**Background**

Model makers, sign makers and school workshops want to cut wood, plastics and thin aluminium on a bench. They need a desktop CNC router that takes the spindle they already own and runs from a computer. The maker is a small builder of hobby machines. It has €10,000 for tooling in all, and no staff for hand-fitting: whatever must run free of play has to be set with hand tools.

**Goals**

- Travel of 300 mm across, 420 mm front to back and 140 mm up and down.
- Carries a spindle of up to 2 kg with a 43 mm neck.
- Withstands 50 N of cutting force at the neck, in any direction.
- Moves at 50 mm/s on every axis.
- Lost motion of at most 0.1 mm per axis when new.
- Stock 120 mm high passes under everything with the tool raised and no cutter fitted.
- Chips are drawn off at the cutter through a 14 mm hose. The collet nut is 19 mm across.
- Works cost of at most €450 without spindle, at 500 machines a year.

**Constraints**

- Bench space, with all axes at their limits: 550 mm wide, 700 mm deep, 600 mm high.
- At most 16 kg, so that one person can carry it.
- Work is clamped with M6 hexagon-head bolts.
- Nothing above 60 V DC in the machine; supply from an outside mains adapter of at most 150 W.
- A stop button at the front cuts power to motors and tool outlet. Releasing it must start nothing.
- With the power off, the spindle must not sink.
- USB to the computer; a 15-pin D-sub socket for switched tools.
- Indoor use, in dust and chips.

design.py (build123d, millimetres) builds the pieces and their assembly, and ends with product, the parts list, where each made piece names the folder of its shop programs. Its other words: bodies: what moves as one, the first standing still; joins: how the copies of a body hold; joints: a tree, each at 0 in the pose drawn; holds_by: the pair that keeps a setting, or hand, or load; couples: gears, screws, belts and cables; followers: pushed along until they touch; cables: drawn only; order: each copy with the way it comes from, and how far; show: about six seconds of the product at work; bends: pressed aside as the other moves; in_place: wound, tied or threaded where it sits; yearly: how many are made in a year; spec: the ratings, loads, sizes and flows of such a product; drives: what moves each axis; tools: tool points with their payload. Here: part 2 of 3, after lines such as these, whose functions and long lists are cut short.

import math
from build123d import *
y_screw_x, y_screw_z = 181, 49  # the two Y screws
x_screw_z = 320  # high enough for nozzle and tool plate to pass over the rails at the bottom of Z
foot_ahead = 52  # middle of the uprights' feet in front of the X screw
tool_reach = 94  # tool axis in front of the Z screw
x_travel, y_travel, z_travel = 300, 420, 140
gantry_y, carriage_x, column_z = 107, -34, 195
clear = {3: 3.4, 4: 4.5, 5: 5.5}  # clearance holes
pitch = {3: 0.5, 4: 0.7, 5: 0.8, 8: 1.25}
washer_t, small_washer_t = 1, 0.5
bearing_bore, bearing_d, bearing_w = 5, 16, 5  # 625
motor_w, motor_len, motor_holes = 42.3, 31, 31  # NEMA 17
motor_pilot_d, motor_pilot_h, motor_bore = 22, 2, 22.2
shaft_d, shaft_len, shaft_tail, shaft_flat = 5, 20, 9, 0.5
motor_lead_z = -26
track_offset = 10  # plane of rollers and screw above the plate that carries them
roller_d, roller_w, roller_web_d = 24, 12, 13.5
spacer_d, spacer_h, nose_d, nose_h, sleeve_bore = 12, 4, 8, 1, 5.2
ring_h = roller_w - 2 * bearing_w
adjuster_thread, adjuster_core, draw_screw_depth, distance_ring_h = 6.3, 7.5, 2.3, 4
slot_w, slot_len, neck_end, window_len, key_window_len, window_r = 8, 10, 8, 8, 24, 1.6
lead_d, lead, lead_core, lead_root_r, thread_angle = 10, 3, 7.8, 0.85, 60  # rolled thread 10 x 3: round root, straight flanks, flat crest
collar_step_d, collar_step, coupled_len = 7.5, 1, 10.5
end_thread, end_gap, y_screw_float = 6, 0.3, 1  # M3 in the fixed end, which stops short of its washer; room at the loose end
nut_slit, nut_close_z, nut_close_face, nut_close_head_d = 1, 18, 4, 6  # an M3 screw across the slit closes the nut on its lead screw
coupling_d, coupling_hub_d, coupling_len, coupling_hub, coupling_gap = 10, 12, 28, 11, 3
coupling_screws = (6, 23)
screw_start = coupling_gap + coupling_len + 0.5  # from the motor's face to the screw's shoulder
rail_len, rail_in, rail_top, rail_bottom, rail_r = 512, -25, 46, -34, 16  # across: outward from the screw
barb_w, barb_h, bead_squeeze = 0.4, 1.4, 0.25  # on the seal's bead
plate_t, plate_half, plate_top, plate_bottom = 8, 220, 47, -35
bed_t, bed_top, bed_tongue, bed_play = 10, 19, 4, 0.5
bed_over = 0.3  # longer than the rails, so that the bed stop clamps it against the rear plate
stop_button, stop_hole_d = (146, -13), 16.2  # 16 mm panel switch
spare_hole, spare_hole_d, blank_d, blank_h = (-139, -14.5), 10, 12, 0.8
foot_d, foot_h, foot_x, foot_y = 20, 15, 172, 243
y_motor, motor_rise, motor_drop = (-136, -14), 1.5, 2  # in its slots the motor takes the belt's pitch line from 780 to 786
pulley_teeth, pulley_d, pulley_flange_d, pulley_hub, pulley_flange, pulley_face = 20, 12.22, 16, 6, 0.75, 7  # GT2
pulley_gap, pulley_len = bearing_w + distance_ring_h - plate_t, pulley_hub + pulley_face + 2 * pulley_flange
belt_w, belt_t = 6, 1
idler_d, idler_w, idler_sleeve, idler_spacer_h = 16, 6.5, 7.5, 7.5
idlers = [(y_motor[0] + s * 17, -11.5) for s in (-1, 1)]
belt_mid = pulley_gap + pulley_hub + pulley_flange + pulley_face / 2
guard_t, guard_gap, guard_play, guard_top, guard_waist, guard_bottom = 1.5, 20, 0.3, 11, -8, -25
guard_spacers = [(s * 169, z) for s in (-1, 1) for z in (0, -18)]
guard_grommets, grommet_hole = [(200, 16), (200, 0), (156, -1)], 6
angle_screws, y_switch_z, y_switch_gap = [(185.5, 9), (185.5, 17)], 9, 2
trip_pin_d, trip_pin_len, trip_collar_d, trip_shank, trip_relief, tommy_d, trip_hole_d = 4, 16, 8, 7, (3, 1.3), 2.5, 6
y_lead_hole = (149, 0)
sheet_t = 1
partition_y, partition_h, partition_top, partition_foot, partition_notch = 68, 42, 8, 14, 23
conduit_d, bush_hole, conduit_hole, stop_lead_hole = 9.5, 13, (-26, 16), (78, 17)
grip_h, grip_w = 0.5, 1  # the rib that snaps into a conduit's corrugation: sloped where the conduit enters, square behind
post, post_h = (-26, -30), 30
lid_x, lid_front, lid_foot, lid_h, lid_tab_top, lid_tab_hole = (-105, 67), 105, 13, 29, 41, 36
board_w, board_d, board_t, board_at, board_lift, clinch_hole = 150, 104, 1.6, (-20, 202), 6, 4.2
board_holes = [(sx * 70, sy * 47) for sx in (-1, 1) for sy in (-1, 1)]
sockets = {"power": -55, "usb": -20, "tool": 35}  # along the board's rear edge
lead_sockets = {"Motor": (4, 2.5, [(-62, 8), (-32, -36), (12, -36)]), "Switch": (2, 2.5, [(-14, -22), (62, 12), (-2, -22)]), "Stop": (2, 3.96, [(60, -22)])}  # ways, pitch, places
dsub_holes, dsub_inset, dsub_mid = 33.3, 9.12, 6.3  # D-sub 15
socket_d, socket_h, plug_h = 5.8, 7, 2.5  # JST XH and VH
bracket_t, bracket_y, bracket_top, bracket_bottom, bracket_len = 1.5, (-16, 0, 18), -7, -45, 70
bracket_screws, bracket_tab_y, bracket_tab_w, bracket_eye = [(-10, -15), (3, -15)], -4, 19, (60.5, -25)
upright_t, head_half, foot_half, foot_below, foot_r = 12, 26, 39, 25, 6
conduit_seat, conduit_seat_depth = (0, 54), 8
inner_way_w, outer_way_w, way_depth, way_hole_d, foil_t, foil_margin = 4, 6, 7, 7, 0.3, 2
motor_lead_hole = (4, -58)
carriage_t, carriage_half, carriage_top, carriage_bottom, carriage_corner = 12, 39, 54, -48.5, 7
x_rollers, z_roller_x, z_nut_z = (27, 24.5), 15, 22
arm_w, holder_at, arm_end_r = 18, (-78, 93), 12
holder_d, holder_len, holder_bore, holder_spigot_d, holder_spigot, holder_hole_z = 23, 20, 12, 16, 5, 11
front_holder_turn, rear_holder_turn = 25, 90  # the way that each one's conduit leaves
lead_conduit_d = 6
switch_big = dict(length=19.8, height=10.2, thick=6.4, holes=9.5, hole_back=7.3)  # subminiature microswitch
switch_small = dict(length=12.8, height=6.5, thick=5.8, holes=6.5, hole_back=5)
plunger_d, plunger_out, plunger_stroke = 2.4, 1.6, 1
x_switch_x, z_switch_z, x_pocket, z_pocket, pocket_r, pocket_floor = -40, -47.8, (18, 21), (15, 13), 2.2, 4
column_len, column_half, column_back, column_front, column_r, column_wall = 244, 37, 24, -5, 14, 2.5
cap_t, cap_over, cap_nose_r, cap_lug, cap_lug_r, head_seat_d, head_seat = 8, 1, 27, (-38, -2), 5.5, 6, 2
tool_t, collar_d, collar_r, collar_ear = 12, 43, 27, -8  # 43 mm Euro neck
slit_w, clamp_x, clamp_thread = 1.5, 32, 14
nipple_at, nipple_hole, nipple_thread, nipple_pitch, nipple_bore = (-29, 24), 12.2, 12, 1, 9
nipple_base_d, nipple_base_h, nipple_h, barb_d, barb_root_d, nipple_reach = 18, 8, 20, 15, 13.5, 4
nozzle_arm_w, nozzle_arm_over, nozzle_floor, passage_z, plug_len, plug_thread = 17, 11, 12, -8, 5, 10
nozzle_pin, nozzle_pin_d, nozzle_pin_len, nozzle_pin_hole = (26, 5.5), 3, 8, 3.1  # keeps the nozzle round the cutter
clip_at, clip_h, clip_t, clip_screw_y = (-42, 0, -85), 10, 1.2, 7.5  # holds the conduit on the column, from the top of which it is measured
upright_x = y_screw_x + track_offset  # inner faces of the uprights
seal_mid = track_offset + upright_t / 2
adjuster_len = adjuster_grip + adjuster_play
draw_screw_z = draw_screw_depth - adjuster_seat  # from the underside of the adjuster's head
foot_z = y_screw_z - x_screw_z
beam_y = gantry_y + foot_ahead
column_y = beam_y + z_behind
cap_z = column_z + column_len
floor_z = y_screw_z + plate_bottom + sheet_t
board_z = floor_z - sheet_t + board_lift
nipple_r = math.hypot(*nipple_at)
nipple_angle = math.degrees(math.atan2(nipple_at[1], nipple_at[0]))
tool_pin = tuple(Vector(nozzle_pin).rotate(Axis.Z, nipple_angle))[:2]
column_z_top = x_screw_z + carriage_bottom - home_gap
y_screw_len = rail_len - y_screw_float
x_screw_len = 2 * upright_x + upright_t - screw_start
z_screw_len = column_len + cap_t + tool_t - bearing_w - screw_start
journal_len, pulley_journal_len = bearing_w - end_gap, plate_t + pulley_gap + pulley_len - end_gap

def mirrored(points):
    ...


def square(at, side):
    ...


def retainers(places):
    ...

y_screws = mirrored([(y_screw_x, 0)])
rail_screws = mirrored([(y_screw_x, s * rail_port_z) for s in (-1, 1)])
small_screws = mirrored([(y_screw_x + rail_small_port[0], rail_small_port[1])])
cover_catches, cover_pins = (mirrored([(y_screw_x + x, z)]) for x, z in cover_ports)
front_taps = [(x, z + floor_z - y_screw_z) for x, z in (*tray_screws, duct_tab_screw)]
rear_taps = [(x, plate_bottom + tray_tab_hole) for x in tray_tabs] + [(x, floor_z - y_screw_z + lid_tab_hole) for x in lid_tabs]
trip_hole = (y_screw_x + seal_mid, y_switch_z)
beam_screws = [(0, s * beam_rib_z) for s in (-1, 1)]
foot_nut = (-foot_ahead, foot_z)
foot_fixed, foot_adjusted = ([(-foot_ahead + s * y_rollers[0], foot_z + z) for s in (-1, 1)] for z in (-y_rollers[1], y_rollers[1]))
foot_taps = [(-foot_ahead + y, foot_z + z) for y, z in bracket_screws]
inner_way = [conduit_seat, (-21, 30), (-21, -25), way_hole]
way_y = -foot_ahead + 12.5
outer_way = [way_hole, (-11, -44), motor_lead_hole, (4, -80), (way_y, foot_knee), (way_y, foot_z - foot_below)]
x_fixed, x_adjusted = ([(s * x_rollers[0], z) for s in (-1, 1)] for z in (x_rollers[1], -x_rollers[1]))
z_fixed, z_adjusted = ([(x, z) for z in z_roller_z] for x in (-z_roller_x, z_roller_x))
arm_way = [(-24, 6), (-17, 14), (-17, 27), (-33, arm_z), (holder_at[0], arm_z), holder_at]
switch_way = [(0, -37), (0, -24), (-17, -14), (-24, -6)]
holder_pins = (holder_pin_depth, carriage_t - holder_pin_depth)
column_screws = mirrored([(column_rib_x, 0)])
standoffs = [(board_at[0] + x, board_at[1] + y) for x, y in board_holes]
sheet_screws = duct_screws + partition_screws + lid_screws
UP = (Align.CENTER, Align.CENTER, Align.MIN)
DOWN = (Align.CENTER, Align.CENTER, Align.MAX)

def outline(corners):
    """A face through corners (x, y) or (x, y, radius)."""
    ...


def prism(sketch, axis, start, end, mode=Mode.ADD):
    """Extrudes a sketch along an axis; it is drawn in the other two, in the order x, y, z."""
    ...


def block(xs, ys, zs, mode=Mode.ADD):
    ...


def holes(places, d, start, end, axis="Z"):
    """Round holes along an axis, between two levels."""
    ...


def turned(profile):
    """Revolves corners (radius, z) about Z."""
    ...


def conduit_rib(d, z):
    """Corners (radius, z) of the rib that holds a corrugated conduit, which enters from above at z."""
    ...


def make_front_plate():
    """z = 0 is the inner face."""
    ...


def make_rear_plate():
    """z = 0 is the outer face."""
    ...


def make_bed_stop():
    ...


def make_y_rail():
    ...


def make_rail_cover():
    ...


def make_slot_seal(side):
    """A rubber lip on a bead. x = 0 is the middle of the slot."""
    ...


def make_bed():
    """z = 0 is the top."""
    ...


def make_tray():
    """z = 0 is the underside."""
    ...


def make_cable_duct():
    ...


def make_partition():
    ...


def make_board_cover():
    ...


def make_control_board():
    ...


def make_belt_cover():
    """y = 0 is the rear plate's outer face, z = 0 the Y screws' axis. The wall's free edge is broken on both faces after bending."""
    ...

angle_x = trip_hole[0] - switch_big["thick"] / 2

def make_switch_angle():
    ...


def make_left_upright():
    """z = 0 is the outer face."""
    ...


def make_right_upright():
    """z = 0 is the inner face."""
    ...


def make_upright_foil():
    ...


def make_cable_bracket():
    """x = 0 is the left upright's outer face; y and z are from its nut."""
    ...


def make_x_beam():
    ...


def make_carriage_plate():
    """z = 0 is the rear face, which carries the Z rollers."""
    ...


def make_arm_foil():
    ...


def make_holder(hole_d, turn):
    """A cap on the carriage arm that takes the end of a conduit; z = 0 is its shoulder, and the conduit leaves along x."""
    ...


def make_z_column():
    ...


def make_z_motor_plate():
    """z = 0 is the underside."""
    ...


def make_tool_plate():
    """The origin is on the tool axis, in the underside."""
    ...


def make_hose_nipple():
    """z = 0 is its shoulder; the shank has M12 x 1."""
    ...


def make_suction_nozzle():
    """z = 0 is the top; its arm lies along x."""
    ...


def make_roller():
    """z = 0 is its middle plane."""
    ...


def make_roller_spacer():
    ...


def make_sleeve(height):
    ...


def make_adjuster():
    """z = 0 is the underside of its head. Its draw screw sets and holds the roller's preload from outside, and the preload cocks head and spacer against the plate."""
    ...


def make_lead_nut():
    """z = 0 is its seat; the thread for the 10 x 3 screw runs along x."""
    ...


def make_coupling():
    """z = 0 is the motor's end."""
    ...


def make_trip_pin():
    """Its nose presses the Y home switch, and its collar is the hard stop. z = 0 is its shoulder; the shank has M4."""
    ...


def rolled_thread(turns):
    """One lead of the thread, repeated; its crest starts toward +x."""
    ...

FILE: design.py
def make_lead_screw(length, near, far, flats, crest):
    """Shoulders at z = 0 and length; near and far are the journals' lengths, the far one tapped; flats is the range that a set screw bears on, crest a point on the thread's crest."""
    r, turns = shaft_d / 2, int((length - 2 * collar_step) / lead)
    thread, start = rolled_thread(turns), (length - turns * lead) / 2
    with BuildPart() as part:
        turned([(0, -near), (r - 0.4, -near), (r, 0.4 - near), (r, 0), (collar_step_d / 2, 0), (collar_step_d / 2, length), (r, length), (r, length + far - 0.4), (r - 0.4, length + far), (0, length + far)])
        block((r - shaft_flat, r), (-r, r), flats, Mode.SUBTRACT)
        with Locations(Location((0, 0, start), math.degrees(math.atan2(crest.Y, crest.X)) - 360 * (crest.Z - start) / lead)):
            add(thread)
        holes([(0, 0)], 3, length + far - end_thread, length + far)
    return part.part


def motor_section(corner):
    with BuildSketch() as sketch:
        Rectangle(motor_w, motor_w)
        chamfer(sketch.vertices(), corner)
    return sketch.sketch


motor_stack, motor_tab, motor_tab_w, rotor_d = (-22, -8), 1.5, 24, 22


def motor_stack_body():
    with BuildPart() as part:
        prism(motor_section(6), "Z", motor_stack[0] + motor_tab, motor_stack[1] - motor_tab)
        with BuildSketch(Plane.XY.offset(motor_stack[0])):
            Rectangle(motor_w, motor_tab_w)
            Rectangle(motor_tab_w, motor_w)
        extrude(amount=motor_stack[1] - motor_stack[0])
    return part.part


def make_motor_case():
    """Both end shields with their tie screws; z = 0 is the mounting face."""
    ties = square((0, 0), motor_holes)
    with BuildPart() as part:
        prism(motor_section(4), "Z", motor_stack[1] - motor_tab, 0)
        prism(motor_section(4), "Z", -motor_len, motor_stack[0] + motor_tab)
        add(motor_stack_body(), mode=Mode.SUBTRACT)
        Cylinder(motor_pilot_d / 2, motor_pilot_h, align=UP)
        with Locations(*[(x, y, motor_stack[0]) for x, y in ties]):
            Cylinder(1.4, motor_stack[1] - motor_stack[0], align=UP)
        holes(ties, 3, -5.5, 0)
        holes(ties, 6, -motor_len, 2.5 - motor_len)
        with Locations(*[(x, y, 0.6 - motor_len) for x, y in ties]):
            Cylinder(2.6, 1.9, align=UP)
        holes([(0, 0)], shaft_d + 0.06, -motor_len, motor_pilot_h)
        holes([(0, 0)], 9, -motor_len, 2 - motor_len)
    return part.part


def make_motor_stator():
    with BuildPart() as part:
        add(motor_stack_body())
        holes([(0, 0)], rotor_d + 0.3, *motor_stack)
        holes(square((0, 0), motor_holes), 2.8, *motor_stack)
    return part.part


def make_motor_rotor():
    r, low, high = shaft_d / 2, motor_stack[0] + 0.05, motor_stack[1] - 0.05
    with BuildPart() as part:
        turned([(0, -motor_len - shaft_tail), (r, -motor_len - shaft_tail), (r, low), (rotor_d / 2, low), (rotor_d / 2, high), (r, high), (r, shaft_len - 0.4), (r - 0.4, shaft_len), (0, shaft_len)])
        block((r - shaft_flat, r), (-r, r), (5, shaft_len), Mode.SUBTRACT)
    return part.part


def make_ring(bore, outside, height):
    with BuildPart() as part:
        Cylinder(outside / 2, height, align=UP)
        Hole(bore / 2)
    return part.part


def make_pulley():
    r, low = pulley_flange_d / 2, pulley_hub + pulley_flange
    with BuildPart() as part:
        Cylinder(r, pulley_len, align=UP)
        with BuildSketch() as teeth:
            Circle(r + 1)
            Circle(pulley_d / 2, mode=Mode.SUBTRACT)
            with PolarLocations(pulley_d / 2 - 0.2, pulley_teeth):
                Circle(0.55)
        prism(teeth.sketch, "Z", low, low + pulley_face, Mode.SUBTRACT)
        Hole(shaft_d / 2)
        holes([(0, pulley_hub / 2)], 3, 0, r, "X")
    return part.part


def belt_side(offset):
    """One side of the belt, clockwise round pulleys and idlers."""
    pulley, idler = pulley_d / 2 + offset, offset - belt_t - idler_d / 2
    wheels = [(y_screws[0], pulley), (y_screws[1], pulley), (idlers[1], idler), (y_motor, pulley), (idlers[0], idler)]
    spans = []
    for (a, ra), (b, rb) in zip(wheels, wheels[1:] + wheels[:1]):
        run = Vector(b) - Vector(a)
        out = run.normalized().rotate(Axis.Z, math.degrees(math.acos((ra - rb) / run.length)))
        spans.append((Vector(a) + out * ra, Vector(b) + out * rb))
    with BuildSketch() as sketch:
        with BuildLine():
            for (start, end), (onward, _) in zip(spans, spans[1:] + spans[:1]):
                Line(start, end)
                TangentArc(end, onward, tangent=(end - start).normalized())
        make_face()
    return sketch.sketch


def make_belt():
    with BuildPart() as part:
        prism(belt_side(belt_t), "Z", -belt_w / 2, belt_w / 2)
        prism(belt_side(0), "Z", -belt_w / 2, belt_w / 2, Mode.SUBTRACT)
    return part.part


def make_switch(length, height, thick, holes_apart, hole_back):
    """It lies on z = 0; its plunger points to -x from x = 0."""
    with BuildPart() as part:
        block((0, height), (-length / 2, length / 2), (0, thick))
        for y in (0.4 * length, 0, -0.4 * length):
            block((height, height + 3), (y - 0.25, y + 0.25), (thick / 2 - 1, thick / 2 + 1))
        holes([(hole_back, s * holes_apart / 2) for s in (-1, 1)], 2.2, 0, thick)
        holes([(0, thick / 2)], plunger_d + 0.1, 0, 2 + plunger_stroke, "X")
    return part.part


def make_plunger():
    with BuildPart() as part:
        turned([(0, -plunger_out), (plunger_d / 2, -plunger_out, 0.6), (plunger_d / 2, 2), (0, 2)])
    return part.part


stop_legend_d, stop_legend_t, stop_head_d, stop_stroke, stop_depth = 40, 0.6, 30, 3, 30


def make_stop_body():
    """z = 0 is the panel's face."""
    with BuildPart() as part:
        turned([(0, -stop_depth), (7.5, -stop_depth), (7.5, -15), (8, -15), (8, stop_legend_t), (11, stop_legend_t), (11, 6, 1), (5.1, 6), (5.1, -4 - stop_stroke), (0, -4 - stop_stroke)])
        for x in (-4, 4):
            block((x - 1.4, x + 1.4), (-0.25, 0.25), (-stop_depth - 6, -stop_depth))
    return part.part


def make_stop_head():
    r = stop_head_d / 2
    with BuildPart() as part:
        turned([(0, -4), (5, -4), (5, 9.5), (r, 9.5, 1), (r, 17, 2.5), (r - 6, 19, 10), (0, 19)])
    return part.part


def plug_body(ways, way_pitch, top):
    """A keyed plug with its two catches."""
    half = (ways + 0.3) * way_pitch / 2
    with BuildPart() as part:
        block((-half, half), (-2, 2), (2, top))
        block((-0.5, 0.5), (-socket_d / 2, 0), (3, top))
        prism(outline(mirrored([(half, 3), (half + 0.4, 4.2), (half, 4.2)])), "Y", -1, 1)
    return part.part


def make_socket(ways, way_pitch):
    with BuildPart() as part:
        Box((ways + 1) * way_pitch, socket_d, socket_h, align=UP)
        add(plug_body(ways, way_pitch, socket_h), mode=Mode.SUBTRACT)
    return part.part


def make_tool_socket():
    """D-sub 15, angled; y = 0 is the board's rear edge and z = 0 its top."""
    mid, posts = dsub_mid, (-dsub_holes / 2, dsub_holes / 2)
    with BuildPart() as part:
        block((-19.6, 19.6), (-12.3, 0.4), (0, 12.5))
        prism(outline(mirrored([(11.2, mid - 4, 2), (12.6, mid + 4, 2)])), "Y", 0.4, 6.5)
        with BuildSketch() as nuts:
            with Locations(*[(x, mid) for x in posts]):
                RegularPolygon(2.4, 6, major_radius=False)
        prism(nuts.sketch, "Y", 0.4, 5.4)
        holes([(x, mid) for x in posts], 2.4, 0.4, 5.4, "Y")
        holes([((k - 7) * 1.385, mid + 1.42 * (-1) ** k) for k in range(15)], 1.1, 1, 6.5, "Y")
        with Locations(*[(x, -dsub_inset) for x in posts]):
            Cylinder(1.5, board_t + 1, align=DOWN)
    return part.part


def make_grommet(t, bore=3.5, hole=grommet_hole, rib=()):
    r, rim = hole / 2, hole / 2 + 1.5
    with BuildPart() as part:
        turned([(bore / 2, -1.5), (rim, -1.5, 1), (rim, 0), (r, 0), (r, t), (rim, t), (rim, t + 1.5, 1), (bore / 2, t + 1.5), *rib])
    return part.part


def make_conduit_grommet(t):
    return make_grommet(t, conduit_d, bush_hole, conduit_rib(conduit_d, (t + grip_w) / 2))


def make_hex_spacer(length, stud):
    with BuildPart() as part:
        with BuildSketch():
            RegularPolygon(2.75, 6, major_radius=False)
        extrude(amount=length)
        holes([(0, 0)], 3, length - 7, length)
        if stud:
            Cylinder(1.5, stud, align=DOWN)
        else:
            holes([(0, 0)], 3, 0, 7)
    return part.part


def make_screw(kind, d, length):
    """z = 0 is the face that bears on the work."""
    r, tip = d / 2, min(0.12 * d, 0.6)
    shank = [(0, -length), (r - tip, -length), (r, tip - length), (r, 0)]
    head_r, head_h, key = {"button": (0.95 * d, 0.55 * d, {3: 2, 4: 2.5, 5: 3}.get(d)), "cap": (0.75 * d + (0.4 if d == 2 else 0.5), d, {2: 1.5, 3: 2.5, 4: 3}.get(d)), "set": (0, 0, d / 2)}[kind]
    with BuildPart() as part:
        if kind == "button":
            with BuildSketch(Plane.XZ):
                with BuildLine():
                    Polyline((0.38 * d, head_h), (0, head_h), *shank, (head_r, 0), (head_r, 0.08 * d))
                    RadiusArc((head_r, 0.08 * d), (0.38 * d, head_h), -1.05 * d)
                make_face()
            revolve(axis=Axis.Z)
        else:
            turned(shank + ([(head_r, 0), (head_r, 0.9 * head_h), (0.9 * head_r, head_h)] if head_h else []) + [(0, head_h)])
        with BuildSketch(Plane.XY.offset(head_h)):
            RegularPolygon(key / 2, 6, major_radius=False)
        extrude(amount=-(0.6 * head_h or 0.39 * min(length, 1.5 * d)), mode=Mode.SUBTRACT)
    return part.part


def make_clinch_nut():
    with BuildPart() as part:
        turned([(1.5, -0.9), (clinch_hole / 2, -0.9), (clinch_hole / 2, 0), (3.15, 0), (3.15, 1.5), (1.5, 1.5)])
    return part.part


def make_hex_nut(d):
    r, h = {2: (2, 1.6), 3: (2.75, 2.4), 5: (4, 4.7)}[d]
    with BuildPart() as part:
        turned([(d / 2, 0), (r, 0), (1.18 * r, 0.14 * r), (1.18 * r, h - 0.14 * r), (r, h), (d / 2, h)])
        with BuildSketch():
            RegularPolygon(r + 0.005, 6, major_radius=False)
        extrude(amount=h, mode=Mode.INTERSECT)
    return part.part


def make_dowel(d, length):
    r, c = d / 2, d / 10
    with BuildPart() as part:
        turned([(0, 0), (r - c, 0), (r, c), (r, length - c), (r - c, length), (0, length)])
    return part.part


def make_conduit_clip():
    """A ribbed loop on a foot. The origin is on the conduit's axis; the foot faces +x."""
    r, pad, h = lead_conduit_d / 2, -clip_at[0] - column_half, clip_h / 2
    with BuildPart() as part:
        turned([(r, -h), (r + clip_t, -h), (r + clip_t, h), (r, h), *conduit_rib(lead_conduit_d, grip_w / 2)])
        block((pad - clip_t, pad), (-r, clip_screw_y + 3.5), (-h, h))
        holes([(clip_screw_y, 0)], clear[3], pad - clip_t, pad, "X")
    return part.part


def make_blanking_plug():
    """z = 0 is the panel's face."""
    r, tip = spare_hole_d / 2, -plate_t - 2
    with BuildPart() as part:
        turned([(0, blank_h), (blank_d / 2, blank_h, 0.6), (blank_d / 2, 0), (r, 0), (r, -plate_t), (r + barb_w, -plate_t), (r - barb_w, tip), (r - 0.8, tip), (r - 0.8, 0), (0, 0)])
        block((-0.6, 0.6), (-r - 1, r + 1), (tip, -1), Mode.SUBTRACT)
        block((-r - 1, r + 1), (-0.6, 0.6), (tip, -1), Mode.SUBTRACT)
    return part.part


def make_foot():
    with BuildPart() as part:
        turned([(0, 0), (foot_d / 2, 0), (0.42 * foot_d, -foot_h), (0, -foot_h)])
    return part.part


# ================================================================ places
def aim(origin, z, x):
    return Location(Plane(origin, x_dir=x, z_dir=z))


def on(frame, place, z, way=1, turn=0):
    """A place on a plate, with z out of its face (way 1) or out of its back (way -1)."""
    return frame * Pos(*place, z) * Rot(0, 0, turn) * Rot(0, 90 - 90 * way, 0)


X, Y, Z = Vector(1, 0, 0), Vector(0, 1, 0), Vector(0, 0, 1)
end_y = rail_len / 2
front = aim((0, -end_y, y_screw_z), -Y, X)
rear = aim((0, end_y + plate_t, y_screw_z), -Y, X)
behind = Pos(0, end_y + plate_t, y_screw_z)
rails = [aim((s * y_screw_x, 0, y_screw_z), -Y * s, X * s) for s in (-1, 1)]
floor = Pos(0, 0, floor_z)
board = Pos(*board_at, board_z)
left = aim((-upright_x - upright_t, beam_y, x_screw_z), X, Y)
right = aim((upright_x, beam_y, x_screw_z), X, Y)
bracket = Pos(-upright_x - upright_t, gantry_y, y_screw_z)
carriage = aim((carriage_x, beam_y + track_offset + carriage_t, x_screw_z), -Y, X)
cap = Pos(carriage_x, column_y, cap_z)
clip = cap * Pos(clip_at)
tool = Pos(carriage_x, column_y - tool_reach, column_z - tool_t)
nozzle = tool * Rot(0, 0, nipple_angle)
bed_stop = front * Pos(0, 0, bed_over)
stop = on(front, stop_button, plate_t)

# The four roller sets: plate, its face and side, fixed and adjusted rollers, way of adjustment, lead nut and its turn
roller_sets = [(left, upright_t, 1, foot_fixed, foot_adjusted, 0, foot_nut, 0), (right, 0, -1, foot_fixed, foot_adjusted, 0, foot_nut, 0),
               (carriage, carriage_t, 1, x_fixed, x_adjusted, 180, (0, 0), 0), (carriage, 0, -1, z_fixed, z_adjusted, -90, (0, z_nut_z), 90)]
fixed_seats = [on(frame, p, z, way) for frame, z, way, fixed, *_ in roller_sets for p in fixed]
adjusted_seats = [on(frame, p, z, way, turn) for frame, z, way, _, adjusted, turn, *_ in roller_sets for p in adjusted]
roller_seats = fixed_seats + adjusted_seats
nut_seats = [on(frame, p, z, way, turn) for frame, z, way, *_, p, turn in roller_sets]
far_face = Pos(0, 0, -upright_t) * Rot(180, 0, 0)
lift = Pos(0, 0, washer_t)

motors = [aim((y_motor[0], end_y, y_screw_z + y_motor[1]), Y, Z), aim((-upright_x - upright_t, beam_y, x_screw_z), X, Y), aim((carriage_x, column_y, cap_z + cap_t), -Z, -Y)]  # Y, X, Z
y_screw_places = [aim((x, end_y - y_screw_len, y_screw_z), Y, Z) for x, _ in y_screws]
x_screw_place, z_screw_place = (m * Pos(0, 0, screw_start) for m in motors[1:])
y_crest, x_crest, z_crest = ((screw.inverse() * nut * Pos(0, lead_d / 2, track_offset)).position for screw, nut in zip((y_screw_places[0], x_screw_place, z_screw_place), [nut_seats[0], *nut_seats[2:]]))
couplings = [m * Pos(0, 0, coupling_gap) for m in motors[1:]]
pulleys = [aim((x, end_y + plate_t + pulley_gap, y_screw_z + z), Y, Z) for x, z in (*y_screws, y_motor)]
idler_seats = [on(rear, p, 0, -1) for p in idlers]
bearings = [s * Pos(0, 0, z) for s in roller_seats for z in (spacer_h, spacer_h + roller_w - bearing_w)]
bearings += [p * Pos(0, 0, z) for z in (-y_screw_float - bearing_w, y_screw_len) for p in y_screw_places] + [x_screw_place * Pos(0, 0, x_screw_len), z_screw_place * Pos(0, 0, z_screw_len)]
# Each lead screw has one fixed bearing, so that no thrust reaches a motor: two screws hold its outer ring, and one in the journal its inner ring
bearing_screws = [on(frame, p, z, way) for frame, places, z, way in ((rear, y_screws, plate_t, 1), (right, [(0, 0)], 0, -1), (tool, [(0, tool_reach)], 0, -1)) for p in retainers(places)]
bearing_screws += [p * Pos(0, 0, pulley_len) for p in pulleys[:2]] + [p * Pos(0, 0, bearing_w) for p in bearings[-2:]]
short_frame_screws = [on(front, p, plate_t) for p in rail_screws] + [on(rear, p, 0, -1) for p in rail_screws] + [on(cap, p, cap_t) for p in column_screws]
long_frame_screws = [on(left, p, 0, -1) for p in beam_screws] + [on(right, p, upright_t) for p in beam_screws] + [on(tool, (x, tool_reach), 0, -1) for x, _ in column_screws]
washers = [s * far_face for s in fixed_seats + nut_seats] + short_frame_screws + long_frame_screws
switches = [on(carriage, (x_switch_x, 0), pocket_floor), behind * aim((angle_x, y_switch_gap, y_switch_z), X, Y), on(carriage, (0, z_switch_z), pocket_floor, 1, 90)]  # X, Y, Z
switch_sizes = [switch_big, switch_big, switch_small]
switch_tops = [[on(p, (s["hole_back"], k * s["holes"] / 2), s["thick"]) for k in (-1, 1)] for p, s in zip(switches, switch_sizes)]
switch_backs = [[on(p, (s["hole_back"], k * s["holes"] / 2), -t, -1) for k in (-1, 1)] for p, s, t in zip(switches, switch_sizes, (pocket_floor, guard_t, pocket_floor))]
plungers = [p * Pos(0, 0, s["thick"] / 2) * Rot(0, 90, 0) for p, s in zip(switches, switch_sizes)]
on_flat = Pos(shaft_d / 2 - shaft_flat, 0, 0) * Rot(0, 90, 0)
guard_face = -guard_gap - guard_t
socket_places = {kind: [on(board, p, board_t) for p in places] for kind, (_, _, places) in lead_sockets.items()}

if __name__ == "__main__":
    y_rail, rail_cover, seal_left, seal_right = make_y_rail(), make_rail_cover(), make_slot_seal(-1), make_slot_seal(1)
    roller, roller_spacer = make_roller(), make_roller_spacer()
    bearing_ring, distance_ring, idler_spacer = make_sleeve(ring_h), make_sleeve(distance_ring_h), make_sleeve(idler_spacer_h)
    adjuster, lead_nut, coupling, pulley = make_adjuster(), make_lead_nut(), make_coupling(), make_pulley()
    y_screw = make_lead_screw(y_screw_len, y_screw_float + bearing_w, pulley_journal_len, (y_screw_len + plate_t + 1, y_screw_len + plate_t + pulley_hub), y_crest)
    x_screw, z_screw = (make_lead_screw(length, coupled_len, journal_len, (-coupled_len, -1), crest) for length, crest in ((x_screw_len, x_crest), (z_screw_len, z_crest)))
    motor_case, motor_stator, motor_rotor = make_motor_case(), make_motor_stator(), make_motor_rotor()
    inner_race, outer_race = make_ring(bearing_bore, 8.5, bearing_w), make_ring(8.56, bearing_d, bearing_w)
    idler_core, idler_wheel = make_ring(5, 8, idler_sleeve), make_ring(8.06, idler_d, idler_w)
    big_switch, small_switch = (make_switch(*s.values()) for s in (switch_big, switch_small))
    plunger, small_plunger = make_plunger(), make_plunger()
    washer, small_washer = make_ring(5.3, 10, washer_t), make_ring(3.2, 7, small_washer_t)
    standoff, clinch_nut, hex_nut = make_ring(3, clinch_hole, board_lift), make_clinch_nut(), {d: make_hex_nut(d) for d in (2, 3, 5)}
    bearing_screw, holder_screw = make_screw("button", 3, 5), make_screw("set", 3, 6)
    cover_pin, foot, guard_spacer, grommet = make_dowel(4, 16), make_foot(), make_hex_spacer(guard_gap, 6), make_grommet(guard_t)
    bush = make_conduit_grommet(sheet_t)
    button = {size: make_screw("button", *size) for size in [(5, 35), (5, 25), (5, 20), (5, 16), (4, 20), (3, 16), (3, 12), (3, 10), (3, 6), (3, 5), (3, 4)]}
    socket = {kind: make_socket(ways, p) for kind, (ways, p, _) in lead_sockets.items()}
    plug = {kind: plug_body(ways, p, socket_h + plug_h) for kind, (ways, p, _) in lead_sockets.items()}
    cap_screw = {size: make_screw("cap", *size) for size in [(4, 20), (3, 10), (2, 12), (2, 10)]}
    set_screw = {size: make_screw("set", *size) for size in [(8, plug_len), (4, 12), (3, 6), (3, 3)]}

    assembly = Compound(children=[
        front * make_front_plate(),  # Front plate-1
        rear * make_rear_plate(),  # Rear plate-1
        bed_stop * make_bed_stop(),  # Bed stop-1
        *[p * y_rail for p in rails],  # Y rail
        *[p * rail_cover for p in rails],  # Rail cover
        *[Pos(s * (y_screw_x + seal_mid), 0, y_screw_z + rail_top) * seal_left for s in (-1, 1)],  # Left slot seal
        *[Pos(s * (y_screw_x + seal_mid), 0, y_screw_z + rail_top) * seal_right for s in (-1, 1)],  # Right slot seal
        Pos(0, -bed_over / 2, y_screw_z + bed_top) * make_bed(),  # Bed-1
        Pos(0, 0, floor_z - sheet_t) * make_tray(),  # Tray-1
        floor * make_cable_duct(),  # Cable duct-1
        floor * make_partition(),  # Partition-1
        floor * make_board_cover(),  # Board cover-1
        board * make_control_board(),  # Control board-1
        behind * make_belt_cover(),  # Belt cover-1
        behind * make_switch_angle(),  # Switch angle-1
        left * make_left_upright(),  # Left upright-1
        right * make_right_upright(),  # Right upright-1
        left * Pos(0, 0, -foil_t) * make_upright_foil(),  # Upright foil-1
        bracket * make_cable_bracket(),  # Cable bracket-1
        aim((0, beam_y, x_screw_z), X, Y) * make_x_beam(),  # X beam-1
        carriage * make_carriage_plate(),  # Carriage plate-1
        carriage * Pos(0, 0, carriage_t) * make_arm_foil(),  # Arm foil-1
        on(carriage, holder_at, carriage_t, 1, front_holder_turn) * make_holder(conduit_d, front_holder_turn),  # Front holder-1
        on(carriage, holder_at, 0, -1, 180 - rear_holder_turn) * make_holder(lead_conduit_d, rear_holder_turn),  # Rear holder-1
        cap * Pos(0, 0, -column_len / 2) * make_z_column(),  # Z column-1
        cap * make_z_motor_plate(),  # Z motor plate-1
        tool * make_tool_plate(),  # Tool plate-1
        on(tool, nipple_at, tool_t) * make_hose_nipple(),  # Hose nipple-1
        nozzle * make_suction_nozzle(),  # Suction nozzle-1
        *[s * Pos(0, 0, track_offset) * roller for s in roller_seats],  # Roller
        *[s * roller_spacer for s in roller_seats],  # Roller spacer
        *[s * Pos(0, 0, spacer_h + bearing_w) * bearing_ring for s in roller_seats],  # Bearing ring
        *[s * Pos(0, 0, spacer_h + roller_w) * distance_ring for s in adjusted_seats],  # Distance ring
        *[p * Pos(0, 0, -distance_ring_h) * distance_ring for p in pulleys[:2]],  # Distance ring
        *[s * Pos(0, 0, -adjuster_len) * adjuster for s in adjusted_seats],  # Adjuster
        *[s * lead_nut for s in nut_seats],  # Lead nut
        *[p * coupling for p in couplings],  # Coupling
        *[s * idler_spacer for s in idler_seats],  # Idler spacer
        aim((trip_hole[0], gantry_y + foot_half, y_screw_z + y_switch_z), Y, X) * make_trip_pin(),  # Trip pin-1
        *[p * y_screw for p in y_screw_places],  # Y screw
        x_screw_place * x_screw,  # X screw-1
        z_screw_place * z_screw,  # Z screw-1
        *[p * motor_case for p in motors],  # Motor case
        *[p * motor_stator for p in motors],  # Motor stator
        *[p * motor_rotor for p in motors],  # Motor rotor
        *[p * inner_race for p in bearings],  # Bearing inner
        *[p * outer_race for p in bearings],  # Bearing outer
        *[p * pulley for p in pulleys],  # Pulley
        *[s * Pos(0, 0, idler_spacer_h) * idler_core for s in idler_seats],  # Idler core
        *[s * Pos(0, 0, idler_spacer_h + (idler_sleeve - idler_w) / 2) * idler_wheel for s in idler_seats],  # Idler wheel
        rear * Pos(0, 0, -belt_mid) * make_belt(),  # Belt-1
        *[p * big_switch for p in switches[:2]],  # Home switch
        *[p * plunger for p in plungers[:2]],  # Home switch plunger
        switches[2] * small_switch,  # Z switch-1
        plungers[2] * small_plunger,  # Z switch plunger-1
        stop * make_stop_body(),  # Stop switch-1
        stop * make_stop_head(),  # Stop button-1
        stop * make_ring(stop_hole_d, stop_legend_d, stop_legend_t),  # Stop legend ring-1
        stop * Pos(0, 0, -plate_t - 4) * make_ring(16, 19.5, 4),  # Stop ring nut-1
        on(front, spare_hole, plate_t) * make_blanking_plug(),  # Blanking plug-1
        *[p * socket["Motor"] for p in socket_places["Motor"]],  # Motor socket
        *[p * plug["Motor"] for p in socket_places["Motor"]],  # Motor plug
        *[p * socket["Switch"] for p in socket_places["Switch"]],  # Switch socket
        *[p * plug["Switch"] for p in socket_places["Switch"]],  # Switch plug
        *[p * socket["Stop"] for p in socket_places["Stop"]],  # Stop socket
        *[p * plug["Stop"] for p in socket_places["Stop"]],  # Stop plug
        on(board, (sockets["tool"], board_d / 2), board_t) * make_tool_socket(),  # Tool socket-1
        *[on(rear, p, guard_face) * grommet for p in guard_grommets],  # Grommet
        aim((stop_lead_hole[0], partition_y, floor_z + stop_lead_hole[1]), Y, X) * make_grommet(sheet_t),  # Partition grommet-1
        on(rear, y_lead_hole, 0) * make_grommet(plate_t),  # Plate grommet-1
        *[aim((conduit_hole[0], y, floor_z + conduit_hole[1]), Y, X) * bush for y in (partition_y, lid_front - sheet_t)],  # Conduit grommet
        bracket * aim((bracket_eye[0], bracket_tab_y + bracket_t, bracket_eye[1]), -Y, X) * make_conduit_grommet(bracket_t),  # Bracket grommet-1
        *[on(rear, p, 0, -1) * guard_spacer for p in guard_spacers],  # Cover spacer
        on(floor, post, 0) * make_hex_spacer(post_h, 0),  # Conduit post-1
        *[on(floor, p, -sheet_t) * standoff for p in standoffs],  # Standoff
        *[Pos(sx * foot_x, sy * foot_y, y_screw_z + rail_bottom) * foot for sx in (-1, 1) for sy in (-1, 1)],  # Foot
        *[on(frame, p, z, way) * cover_pin for frame, z, way in ((front, plate_t, -1), (rear, 0, 1)) for p in cover_pins],  # Cover pin
        *[on(frame, p, z, way) * set_screw[4, 12] for frame, z, way in ((front, plate_t - 2, 1), (rear, 2, -1)) for p in cover_catches],  # Cover set screw
        on(tool, tool_pin, -nozzle_pin_len / 2) * make_dowel(nozzle_pin_d, nozzle_pin_len),  # Nozzle pin-1
        clip * make_conduit_clip(),  # Conduit clip-1
        *[carriage * aim((holder_at[0] - arm_end_r, holder_at[1], z), -X, Y) * holder_screw for z in holder_pins],  # Holder set screw
        *[p * small_washer for p in bearing_screws],  # Small washer
        *[p * Pos(0, 0, small_washer_t) * bearing_screw for p in bearing_screws],  # Bearing screw
        *[p * washer for p in washers],  # Washer
        *[s * far_face * lift * button[5, 35] for s in fixed_seats],  # Axle screw
        *[s * Pos(0, 0, spacer_h + roller_w) * hex_nut[5] for s in fixed_seats],  # Axle nut
        *[s * Pos(0, 0, spacer_h + roller_w + distance_ring_h) * button[5, 25] for s in adjusted_seats],  # Screw M5x25
        *[p * lift * button[5, 25] for p in long_frame_screws],  # Screw M5x25
        *[p * lift * button[5, 20] for p in short_frame_screws],  # Screw M5x20
        *[s * Pos(0, 0, idler_spacer_h + idler_sleeve) * button[5, 20] for s in idler_seats],  # Screw M5x20
        *[s * far_face * lift * button[5, 16] for s in nut_seats],  # Nut screw
        *[s * Pos(0, nut_close_face, nut_close_z) * Rot(-90, 0, 0) * cap_screw[3, 10] for s in nut_seats],  # Closing screw
        *[s * Pos(0, neck_end, draw_screw_z - adjuster_len) * Rot(-90, 0, 0) * cap_screw[3, 10] for s in adjusted_seats],  # Draw screw
        *[on(frame, p, z, way) * button[4, 20] for frame, z, way in ((bed_stop, plate_t, 1), (rear, 0, -1)) for p in small_screws],  # Screw M4x20
        tool * aim((clamp_x, collar_ear, tool_t / 2), -Y, X) * cap_screw[4, 20],  # Clamp screw-1
        *[on(motors[0], p, plate_t) * button[3, 12] for p in square((0, 0), motor_holes)],  # Y motor screw
        *[on(motors[1], p, upright_t) * button[3, 16] for p in square((0, 0), motor_holes)],  # X motor screw
        *[on(motors[2], p, cap_t - head_seat) * button[3, 10] for p in square((0, 0), motor_holes)],  # Z motor screw
        *[p * Pos(0, 0, z) * on_flat * Pos(0, 0, 3) * set_screw[3, 3] for p in couplings for z in coupling_screws],  # Coupling set screw
        *[p * Pos(0, 0, pulley_hub / 2) * on_flat * Pos(0, 0, 6) * set_screw[3, 6] for p in pulleys],  # Pulley set screw
        nozzle * aim((nipple_r + nozzle_arm_over, 0, passage_z), X, Y) * set_screw[8, plug_len],  # Nozzle plug-1

        *[on(front, p, -sheet_t, -1) * button[3, 5] for p in front_taps[:2]],  # Screw M3x5
        *[on(board, p, board_t) * button[3, 5] for p in board_holes],  # Screw M3x5
        on(front, front_taps[2], -2 * sheet_t, -1) * button[3, 6],  # Screw M3x6-1
        on(floor, post, -sheet_t, -1) * button[3, 6],  # Screw M3x6-2
        *[on(rear, p, plate_t + sheet_t) * button[3, 6] for p in rear_taps],  # Screw M3x6
        *[on(rear, p, guard_face, -1) * button[3, 6] for p in guard_spacers],  # Screw M3x6
        *[on(left, p, -bracket_t, -1) * button[3, 6] for p in foot_taps],  # Screw M3x6
        *[on(rear, p, guard_face, -1) * button[3, 6] for p in angle_screws],  # Screw M3x6
        *[on(rear, p, guard_t - guard_gap) * hex_nut[3] for p in angle_screws],  # Nut M3
        *[p * cap_screw[2, 12] for p in switch_backs[0] + switch_backs[2]],  # Screw M2x12
        *[p * cap_screw[2, 10] for p in switch_tops[1]],  # Screw M2x10
        *[p * hex_nut[2] for p in switch_tops[0] + switch_tops[2] + switch_backs[1]],  # Nut M2
        *[on(floor, p, sheet_t) * button[3, 4] for p in sheet_screws],  # Screw M3x4
        cap * aim((-column_half - clip_t, clip_screw_y, clip_at[2]), -X, Y) * button[3, 4],  # Screw M3x4-8
        *[on(floor, p, -sheet_t, -1) * clinch_nut for p in sheet_screws],  # Clinch nut
    ])


# ================================================================ product
def copies(name, *numbers):
    return [f"{name}-{n}" for n in numbers]


def at(place, x=0, y=0, z=0):
    return [round(v, 3) for v in (place * Pos(x, y, z)).position]


def axis(place, way=1):
    return [round(way * v, 6) for v in place.z_axis.direction]


def put(names, way, travel=40):
    """One step of assembly; way is a vector, or a place whose z the pieces come from."""
    return {"put": [names] if isinstance(names, str) else names, "from": axis(way) if isinstance(way, Location) else [round(v, 6) for v in way], "travel": travel}


def wind_in(name, place, way, travel):
    """A lead screw is turned into its nut."""
    return {**put(name, way, travel), "lead": lead, "at": at(place)}


def group(name, first, *steps):
    return {"group": name, "steps": [{"put": [first] if isinstance(first, str) else first}, *steps]}


def bearing(n):
    return [f"Bearing inner-{n}", f"Bearing outer-{n}"]


def motor(n):
    return [f"Motor case-{n}", f"Motor stator-{n}", f"Motor rotor-{n}"]


def made(folder, material, finish):
    return {"folder": folder, "material": material, "finish": finish}


def female(d, start, end, p=None):
    return {"male": False, "d": d, "pitch": p or pitch[d], "from": list(start), "to": list(end)}


def lead_screw(length, journal, grams):
    return {"bought": f"rolled lead screw 10 x 3 with a round root and 60 degree flanks, {length:g} between its shoulders, ends machined", "material": "stainless steel 304", "finish": "#55534f steel", "grams": grams,
            "threads": [female(3, (0, 0, length + journal), (0, 0, length + journal - end_thread))]}


def set_numbers(k):
    """The rollers of a set: two fixed, two adjusted."""
    return [2 * k + 1, 2 * k + 2, 2 * k + 9, 2 * k + 10]


def set_copies(k):
    """What stands still on the plate of a roller set."""
    fixed, adjusted = set_numbers(k)[:2], set_numbers(k)[2:]
    return [*copies("Roller spacer", *fixed, *adjusted), *copies("Bearing ring", *fixed, *adjusted),
            *copies("Bearing inner", *[2 * n - j for n in fixed + adjusted for j in (0, 1)]), *copies("Washer", *fixed, k + 9),
            *[c for name in ("Axle screw", "Axle nut", "Adjuster", "Draw screw", "Distance ring", "Screw M5x25") for c in copies(name, *fixed)], f"Lead nut-{k + 1}", f"Nut screw-{k + 1}", f"Closing screw-{k + 1}"]


def roller_group(n):
    seat_, back = roller_seats[n - 1], roller_seats[n - 1] * far_face
    return group(f"roller {n}", f"Roller-{n}", put(bearing(2 * n - 1), back, 15), put(f"Bearing ring-{n}", seat_, 15), put(bearing(2 * n), seat_, 15))


def adjuster_group(n):
    return group(f"adjuster {n}", f"Adjuster-{n}", put(f"Draw screw-{n}", adjusted_seats[n - 1] * Rot(-90, 0, 0), 15))


def nut_group(k):
    """The nut is closed on its own lead screw until the play is gone, before it is fitted."""
    return group(f"nut {k + 1}", f"Lead nut-{k + 1}", put(f"Closing screw-{k + 1}", nut_seats[k] * Rot(-90, 0, 0), 15))


def nut_step(k):
    return put(f"@nut {k + 1}", nut_seats[k], 30)


def nut_screw_steps(k):
    """A nut swivels on its spigot until its lead screw has lined it up; only then is it screwed fast."""
    far = nut_seats[k] * far_face
    return [put(f"Washer-{k + 9}", far, 30), put(f"Nut screw-{k + 1}", far)]


def axle_steps(k):
    far, fixed = nut_seats[k] * far_face, set_numbers(k)[:2]
    return [put(copies("Washer", *fixed), far), put(copies("Axle screw", *fixed), far, 60), *[put(f"@adjuster {n}", far) for n in fixed]]


def roller_steps(k):
    near, fixed, adjusted = nut_seats[k], set_numbers(k)[:2], set_numbers(k)[2:]
    return [put(copies("Roller spacer", *fixed, *adjusted), near), *[put(f"@roller {n}", near) for n in fixed + adjusted], put(copies("Axle nut", *fixed), near),
            put(copies("Distance ring", *fixed), near), put(copies("Screw M5x25", *fixed), near)]


def frame_screws(name, numbers, first_washer, way):
    return [put(copies("Washer", *range(first_washer, first_washer + len(numbers))), way), put(copies(name, *numbers), way)]


def bearing_fixings(*numbers):
    return copies("Small washer", *numbers) + copies("Bearing screw", *numbers)


def bearing_steps(way, *numbers):
    return [put(copies(name, *numbers), way, 20) for name in ("Small washer", "Bearing screw")]


def via(body, point, way):
    return [body, [round(v, 2) for v in Vector(point)], [round(v, 4) for v in Vector(way).normalized()]]


def laid(body, points, radius, frame=Pos()):
    """A cable's way on one body, through corners that it rounds."""
    points = [(frame * Pos(p)).position for p in points]
    runs = [(b - a).normalized() for a, b in zip(points, points[1:])]
    way = [via(body, points[0], runs[0])]
    for p, a, b in zip(points[1:], runs, runs[1:]):
        reach = radius * math.tan(math.radians(a.get_angle(b)) / 2)
        way += [via(body, p - a * reach, a), via(body, p + b * reach, b)]
    way.append(via(body, points[-1], runs[-1]))
    return [w for w, before in zip(way, [None] + way) if not before or math.dist(w[1], before[1]) > 0.3]


def cable(d, finish, *parts):
    return {"d": d, "finish": finish, "through": [point for part in parts for point in part]}


def to_plug(kind, n, points, radius, side=0):
    """The end of a lead: level over the board, then down into its plug; a single core takes the way on its side."""
    x, y, z = at(socket_places[kind][n - 1], x=side * lead_sockets[kind][1] / 2, z=socket_h + plug_h)
    return laid("base", [*points, (x, y, lead_z + side), (x, y, z)], radius)


def to_holder(points, level, side):
    """A lead in the ways of the carriage, which turns up into the front holder and its conduit."""
    x, z = holder_at
    mouth = (x + 5 * arch.X, z + 5 * arch.Z + side, carriage_t + holder_hole_z)
    return laid("carriage", [*[(*p, level) for p in points], (x, z - side, level), (x, z - side, mouth[2] - 3), mouth], 4.5, carriage)


lead_z = board_z + board_t + socket_h + plug_h + 9
eye = at(bracket, bracket_eye[0], bracket_tab_y, bracket_eye[1])
inlet = (conduit_hole[0], lid_front + 3, floor_z + conduit_hole[1])
holder = Pos(carriage_x + holder_at[0], beam_y + track_offset + carriage_t / 2, x_screw_z + holder_at[1])
holder_reach = carriage_t / 2 + holder_hole_z
arch = Vector(math.cos(math.radians(front_holder_turn)), 0, math.sin(math.radians(front_holder_turn)))
conduit_z = x_screw_z + conduit_seat[1]
inner_level, outer_level, carriage_level = upright_t - way_depth + 2.5, way_depth - 3, carriage_t / 2
lead_round_lip = [(-38.5, -2), (-38.5, -6.6), (-34.1, -6.6), (-34.1, -3.9)]  # from the column's side wall into its groove, close enough to pass the left upright
z_loop_drop = 70  # the Z conduit's loop under its clip; with the column down it still bends at 3.5 diameters
BLACK, WHITE, GREY = "black plastic", "white plastic", "grey plastic"

# Each conduit that flexes is held at both ends by a rib in one of its corrugations: in the grommets, the left upright, the holders and the clip
# The leads are drawn through with their crimped contacts bare, and these are pushed into the plugs at the board
cables = [
    # corrugated conduit from the gantry's bracket round the post to the board
    cable(conduit_d, BLACK, [via("gantry", Vector(eye) + 5 * Y, -Y), via("gantry", Vector(eye) - 12 * Y, -Y)],
          [via("base", (eye[0], -62, 26), -Y), via("base", (-74, -125, 21), X), via("base", (-6, -45, 23), Y), via("base", (inlet[0], partition_y - 12, inlet[2]), Y), via("base", inlet, Y)]),
    # conduit from the left upright along the beam and in an arch to the carriage
    cable(conduit_d, BLACK, [via("gantry", (-upright_x - 4, beam_y, conduit_z), X), via("gantry", (-upright_x + 10, beam_y, conduit_z), X)],
          [via("carriage", (carriage_x + 18, beam_y, conduit_z), X), via("carriage", (carriage_x + 72, beam_y, conduit_z + 44), Z), via("carriage", (carriage_x + 30, beam_y, conduit_z + 82), -X),
           via("carriage", holder.position - holder_reach * Y + 30 * arch, -arch), via("carriage", holder.position - holder_reach * Y + 5 * arch, -arch)]),
    # conduit from the carriage to the column, and from the column's top to the Z motor
    cable(lead_conduit_d, BLACK, [via("carriage", at(holder, 0, holder_reach, -5), -Z), via("carriage", at(holder, 0, holder_reach, -20), -Z)],
          [via("column", Vector(at(clip)) + (-20, 0, -z_loop_drop), X), via("column", at(clip, z=22 - z_loop_drop), Z), via("column", at(clip, z=clip_h), Z)]),
    cable(lead_conduit_d, BLACK, laid("column", [(*cap_lug, 1), (*cap_lug, cap_t + 2), (-47, -2, cap_t - motor_lead_z), (-motor_w / 2, 0, cap_t - motor_lead_z)], 9, cap)),
    # conduit from the X motor into the upright
    cable(lead_conduit_d, BLACK, [via("gantry", at(left, 0, -motor_w / 2, motor_lead_z), (0.3, 0, -1)), via("gantry", at(left, *motor_lead_hole, 2), (1, 0, -0.2))]),
    # leads of the Z motor, in the groove of the column
    cable(2.6, BLACK, laid("column", [Vector(clip_at) + clip_h * Z, (*clip_at[:2], -69), *[(*p, z) for p, z in zip(lead_round_lip, (-58, -46, -39, -33))],
                                      *[(*p, z) for p, z in zip(lead_round_lip[::-1], (-25, -19, -12, -3))], (*lead_round_lip[0], 2)], 8, cap)),
    # leads of the X and Z home switches, in the ways of the carriage
    cable(1.4, WHITE, to_holder([(x_switch_x + switch_big["height"] + 3, 6.5), (-21.5, 9), *arm_way[1:-1]], carriage_level, -1)),
    cable(1.4, BLACK, to_holder([(0, z_switch_z + switch_small["height"] + 3), *switch_way[1:], *arm_way[:-1]], carriage_level, 1)),
    # the loom through the left upright and round the underside of the rail
    cable(3.5, GREY, laid("gantry", [(*p, inner_level) for p in inner_way], 11, left)),
    cable(3.5, GREY, laid("gantry", [(*p, outer_level) for p in outer_way[:3]], 11, left)),
    cable(4.5, GREY, laid("gantry", [*[(*p, outer_level) for p in outer_way[2:-1]], (way_y, foot_z - 41, outer_level), (way_y, foot_z - 41, 47), (way_y - 2, foot_z + bracket_eye[1], bracket_eye[0]),
                                     (-foot_ahead + bracket_tab_y, foot_z + bracket_eye[1], bracket_eye[0])], 13.5, left)),
    # from the conduit's end to the board: X and Z motors, X and Z home switches
    *[cable(d, colour, to_plug(kind, n, [Vector(inlet) + X * shift, Vector(inlet) + (shift, 12, 0), (inlet[0] + 3 * shift, inlet[1] + 32, lead_z)], 3 * d))
      for kind, n, d, colour, shift in (("Motor", 2, 2.6, GREY, -3), ("Motor", 3, 2.6, BLACK, 3), ("Switch", 1, 1.4, WHITE, -1), ("Switch", 3, 1.4, BLACK, 1))],
    # Y motor
    cable(2.6, "yellow plastic", to_plug("Motor", 1, [at(motors[0], 0, motor_w / 2, motor_lead_z), at(motors[0], 0, motor_w / 2 + 6, motor_lead_z), (-101, 222, lead_z)], 8)),
    # stop button, one core from each terminal
    *[cable(1.6, WHITE, to_plug("Stop", 1, [at(stop, 4 * s, 0, -stop_depth - 6), at(stop, 4 * s, 0, -stop_depth - 16), (142 + 0.85 * s, -190, 24), (148 + 0.85 * s, -130, 18), (132 + s, -20, 18), (72 + s, 10, 20),
                                            (stop_lead_hole[0] + 0.85 * s, 50, floor_z + stop_lead_hole[1]), (stop_lead_hole[0] + 0.85 * s, 150, floor_z + stop_lead_hole[1]), (70 + 2 * s, 175, lead_z + s)], 8, s)) for s in (-1, 1)],
    # Y home switch, out through the belt cover's ear and in again
    *[cable(1.6, WHITE, to_plug("Switch", 2, [at(switches[1], switch_big["height"] + 3, s * 0.4 * switch_big["length"], switch_big["thick"] / 2), at(behind, x, guard_gap - 1.5, z), at(behind, x, guard_gap + 16, z),
                                              at(behind, guard_grommets[2][0], guard_gap + 16, guard_grommets[2][1] + 0.85 * s), at(behind, guard_grommets[2][0], guard_gap - 5, guard_grommets[2][1] + 0.85 * s),
                                              at(behind, y_lead_hole[0], 5, 0.85 * s), at(behind, y_lead_hole[0], -30, 0.85 * s), (120, 214 + s, lead_z + s)], 5, -s))
      for s, (x, z) in zip((1, -1), guard_grommets)],
]

ORANGE, SATIN, GALVANISED, BRIGHT = "#f06a0c paint", "satin aluminium", "zinc steel", "polished aluminium"
PLATE, PROFILE, SHEET, BRASS = "aluminium 6061-T6", "aluminium 6063-T6", "galvanised steel DX51D", "brass C360"
STEPPER = "stepper motor NEMA 17, 31 long, double shaft, 1.8 degrees, 0.24 N m, 1 A"
STOP = "emergency stop button 16 mm, latching, 1 NC, 30 V 5 A"
IDLER = "plain belt idler 16 x 6.5 with ball bearing, 5 bore"
SEAL = {"material": "rubber EPDM", "finish": "#26262a rubber", "grams": 9}
track_of = ["Y rail-1", "Y rail-2", "X beam-1", "Z column-1"]
carrier_of, axis_of = ["gantry", "gantry", "carriage", "carriage"], ["y", "y", "x", "z"]
lead_plugs = [(kind, n + 1) for kind, places in socket_places.items() for n in range(len(places))]
per_degree = lead / 360
z_range = [column_z_top - z_travel - column_z, column_z_top - column_z]

product = {
    "name": "Desktop CNC router",
    "yearly": 500,
    "pieces": {
        "Front plate": made("front_plate", PLATE, ORANGE),
        "Rear plate": made("rear_plate", PLATE, ORANGE),
        "Bed stop": made("bed_stop", PLATE, ORANGE),
        "Y rail": made("y_rail", PROFILE, SATIN),
        "Rail cover": made("rail_cover", PROFILE, SATIN),
        "Bed": made("bed", PLATE, BRIGHT),
        "Tray": made("tray", SHEET, GALVANISED),
        "Cable duct": made("cable_duct", SHEET, GALVANISED),
        "Partition": made("partition", SHEET, GALVANISED),
        "Board cover": made("board_cover", SHEET, GALVANISED),
        "Control board": made("control_board", "FR4", "green"),
        "Belt cover": made("belt_cover", "aluminium 5052-H32", ORANGE),
        "Switch angle": made("switch_angle", SHEET, GALVANISED),
        "Left upright": made("left_upright", PLATE, ORANGE),
        "Right upright": {**made("right_upright", PLATE, ORANGE), "threads": [female(4, *[(foot_half - foot_ahead - depth, foot_z + y_switch_z, upright_t / 2) for depth in (0, trip_shank + 1.5)])]},
        "Upright foil": made("upright_foil", "PET", "#f06a0c plastic"),
        "Cable bracket": made("cable_bracket", SHEET, GALVANISED),
        "X beam": made("x_beam", PROFILE, SATIN),
        "Carriage plate": made("carriage_plate", PLATE, ORANGE),
        "Arm foil": made("arm_foil", "PET", "white plastic"),
        "Front holder": made("front_holder", "acetal (POM)", "black plastic"),
        "Rear holder": made("rear_holder", "acetal (POM)", "black plastic"),
        "Z column": made("z_column", PROFILE, SATIN),
        "Z motor plate": made("z_motor_plate", PLATE, ORANGE),
        "Tool plate": made("tool_plate", PLATE, ORANGE),
        "Hose nipple": {**made("hose_nipple", PLATE, BRIGHT), "threads": [{"male": True, "d": nipple_thread, "pitch": nipple_pitch, "from": [0, 0, -tool_t - nipple_reach], "to": [0, 0, 3 - tool_t]}]},
        "Suction nozzle": {**made("suction_nozzle", PLATE, BRIGHT), "threads": [female(nipple_thread, (nipple_r, 0, 0), (nipple_r, 0, -nipple_reach - 2), nipple_pitch)]},
        "Roller": made("roller", BRASS, "brass"),
        "Roller spacer": made("roller_spacer", BRASS, "brass"),
        "Bearing ring": made("bearing_ring", BRASS, "brass"),
        "Distance ring": made("distance_ring", BRASS, "brass"),
        "Adjuster": made("adjuster", BRASS, "brass"),
        "Lead nut": made("lead_nut", BRASS, "brass"),
        "Coupling": made("coupling", BRASS, "brass"),
        "Idler spacer": made("idler_spacer", BRASS, "brass"),
        "Trip pin": {**made("trip_pin", BRASS, "brass"), "threads": [{"male": True, "d": 4, "pitch": pitch[4], "from": [0, 0, -trip_shank], "to": [0, 0, -trip_relief[1]]}]},
        "Left slot seal": {"bought": "lip seal profile 10 x 1 with bead, cut to 512", **SEAL},
        "Right slot seal": {"bought": "lip seal profile 10 x 1 with bead, cut to 512, laid the other way", **SEAL},
        "Y screw": lead_screw(y_screw_len, pulley_journal_len, 255),
        "X screw": lead_screw(x_screw_len, journal_len, 180),
        "Z screw": lead_screw(z_screw_len, journal_len, 113),
        "Motor case": {"bought": STEPPER, "finish": "aluminium", "grams": 60, "threads": [female(3, (x, y, 0), (x, y, -5.5)) for x, y in square((0, 0), motor_holes)]},
        "Motor stator": {"bought": STEPPER, "finish": "black paint", "grams": 115},
        "Motor rotor": {"bought": STEPPER, "finish": "steel", "grams": 45},
        "Bearing inner": {"bought": "BEARING 625"},
        "Bearing outer": {"bought": "BEARING 625"},
        "Pulley": {"bought": "toothed pulley GT2, 20 teeth, 5 bore", "material": "aluminium 6061-T6", "finish": "aluminium", "grams": 5,
                   "threads": [female(3, (pulley_flange_d / 2, 0, pulley_hub / 2), (shaft_d / 2, 0, pulley_hub / 2))]},
        "Idler core": {"bought": IDLER, "finish": "steel", "grams": 2},
        "Idler wheel": {"bought": IDLER, "finish": "aluminium", "grams": 4},
        "Belt": {"bought": "toothed belt GT2, 6 wide, closed, 782 long", "material": "rubber CR", "finish": "black rubber", "grams": 7},
        "Home switch": {"bought": "subminiature microswitch 20 x 10, 30 V 3 A", "finish": "#2fbf9a plastic", "grams": 2},
        "Home switch plunger": {"bought": "subminiature microswitch 20 x 10, 30 V 3 A", "finish": "red plastic", "grams": 0.1},
        "Z switch": {"bought": "ultra-subminiature microswitch 13 x 6.5, 30 V 1 A", "finish": "black plastic", "grams": 0.6},
        "Z switch plunger": {"bought": "ultra-subminiature microswitch 13 x 6.5, 30 V 1 A", "finish": "red plastic", "grams": 0.1},
        "Stop switch": {"bought": STOP, "finish": "black plastic", "grams": 12, "threads": [{"male": True, "d": 16, "pitch": 1, "from": [0, 0, 0], "to": [0, 0, -15]}]},
        "Stop button": {"bought": STOP, "finish": "#d01414 plastic", "grams": 6},
        "Stop legend ring": {"bought": "legend ring 40 mm for a 16 mm stop button", "finish": "#e8c020 plastic", "material": "PC", "grams": 1},
        "Stop ring nut": {"bought": "ring nut M16 x 1", "finish": "black plastic", "material": "PA6", "grams": 1, "threads": [female(16, (0, 0, 0), (0, 0, 4), 1)]},
        **{f"{kind} {half}": {"bought": f"keyed wire-to-board {word}, {ways} ways at {p} mm, {3 if p < 3 else 10} A", "material": "PA6", "finish": "white plastic", "grams": 0.5}
           for kind, (ways, p, _) in lead_sockets.items() for half, word in (("socket", "header"), ("plug", "crimp plug"))},
        "Blanking plug": {"bought": "snap-in blanking plug for a 10 hole in an 8 wall", "material": "LDPE", "finish": "black plastic", "grams": 0.3},
        "Tool socket": {"bought": "D-sub 15 socket, angled, for boards", "finish": "nickel", "grams": 11},
        "Grommet": {"bought": "grommet 3.5 x 6 for 1.5 sheet", "material": "rubber EPDM", "finish": "black rubber", "grams": 0.3},
        "Partition grommet": {"bought": "grommet 3.5 x 6 for 1 sheet", "material": "rubber EPDM", "finish": "black rubber", "grams": 0.3},
        "Plate grommet": {"bought": "grommet 3.5 x 6 for an 8 wall", "material": "rubber EPDM", "finish": "black rubber", "grams": 0.4},
        "Conduit grommet": {"bought": "ribbed grommet for 9.5 corrugated conduit, 13 hole in 1 sheet", "material": "rubber EPDM", "finish": "black rubber", "grams": 0.6},
        "Bracket grommet": {"bought": "ribbed grommet for 9.5 corrugated conduit, 13 hole in 1.5 sheet", "material": "rubber EPDM", "finish": "black rubber", "grams": 0.6},
        "Cover spacer": {"bought": "hexagon spacer M3 x 20, male and female", "material": BRASS, "finish": "nickel", "grams": 4,
                         "threads": [{"male": True, "d": 3, "pitch": 0.5, "from": [0, 0, 0], "to": [0, 0, -6]}, female(3, (0, 0, guard_gap), (0, 0, guard_gap - 7))]},
        "Conduit post": {"bought": "hexagon spacer M3 x 30, female", "material": BRASS, "finish": "nickel", "grams": 6, "threads": [female(3, (0, 0, 0), (0, 0, 7))]},
        "Standoff": {"bought": "STANDOFF M3x6"},
        "Foot": {"bought": "FOOT 20x15"},
        "Cover pin": {"bought": "ISO2338 4x16"},
        "Nozzle pin": {"bought": "ISO2338 3x8"},
        "Conduit clip": {"bought": "ribbed screw-on clip for 6 mm corrugated conduit", "material": "PA6", "finish": "black plastic", "grams": 0.4},
        "Cover set screw": {"bought": "ISO4026 M4x12", "finish": "blackened steel"},
        "Washer": {"bought": "ISO7089 M5"},
        "Small washer": {"bought": "ISO7089 M3"},
        "Bearing screw": {"bought": "ISO7380 M3x5", "finish": "stainless steel"},
        "Axle screw": {"bought": "ISO7380 M5x35", "finish": "stainless steel"},
        "Axle nut": {"bought": "ISO4032 M5", "finish": "brass"},
        "Nut screw": {"bought": "ISO7380 M5x16", "finish": "stainless steel"},
        "Draw screw": {"bought": "ISO4762 M3x10", "finish": "blackened steel"},
        "Closing screw": {"bought": "ISO4762 M3x10", "finish": "blackened steel"},
        "Clamp screw": {"bought": "ISO4762 M4x20", "finish": "stainless steel"},
        "Y motor screw": {"bought": "ISO7380 M3x12", "finish": "stainless steel"},
        "X motor screw": {"bought": "ISO7380 M3x16", "finish": "stainless steel"},
        "Z motor screw": {"bought": "ISO7380 M3x10", "finish": "stainless steel"},
        "Coupling set screw": {"bought": "ISO4026 M3x3", "finish": "stainless steel"},
        "Pulley set screw": {"bought": "ISO4026 M3x6"},
        "Holder set screw": {"bought": "ISO4026 M3x6", "finish": "blackened steel"},
        "Nozzle plug": {"bought": "ISO4026 M8x5", "finish": "stainless steel"},
        **{f"Screw {size}": {"bought": f"ISO7380 {size}", "finish": "stainless steel"} for size in ("M5x25", "M5x20", "M4x20", "M3x6", "M3x5", "M3x4")},
        **{f"Screw {size}": {"bought": f"ISO4762 {size}"} for size in ("M2x12", "M2x10")},
        **{f"Nut {size}": {"bought": f"ISO4032 {size}"} for size in ("M3", "M2")},
        "Clinch nut": {"bought": "CLINCH M3"},
    },
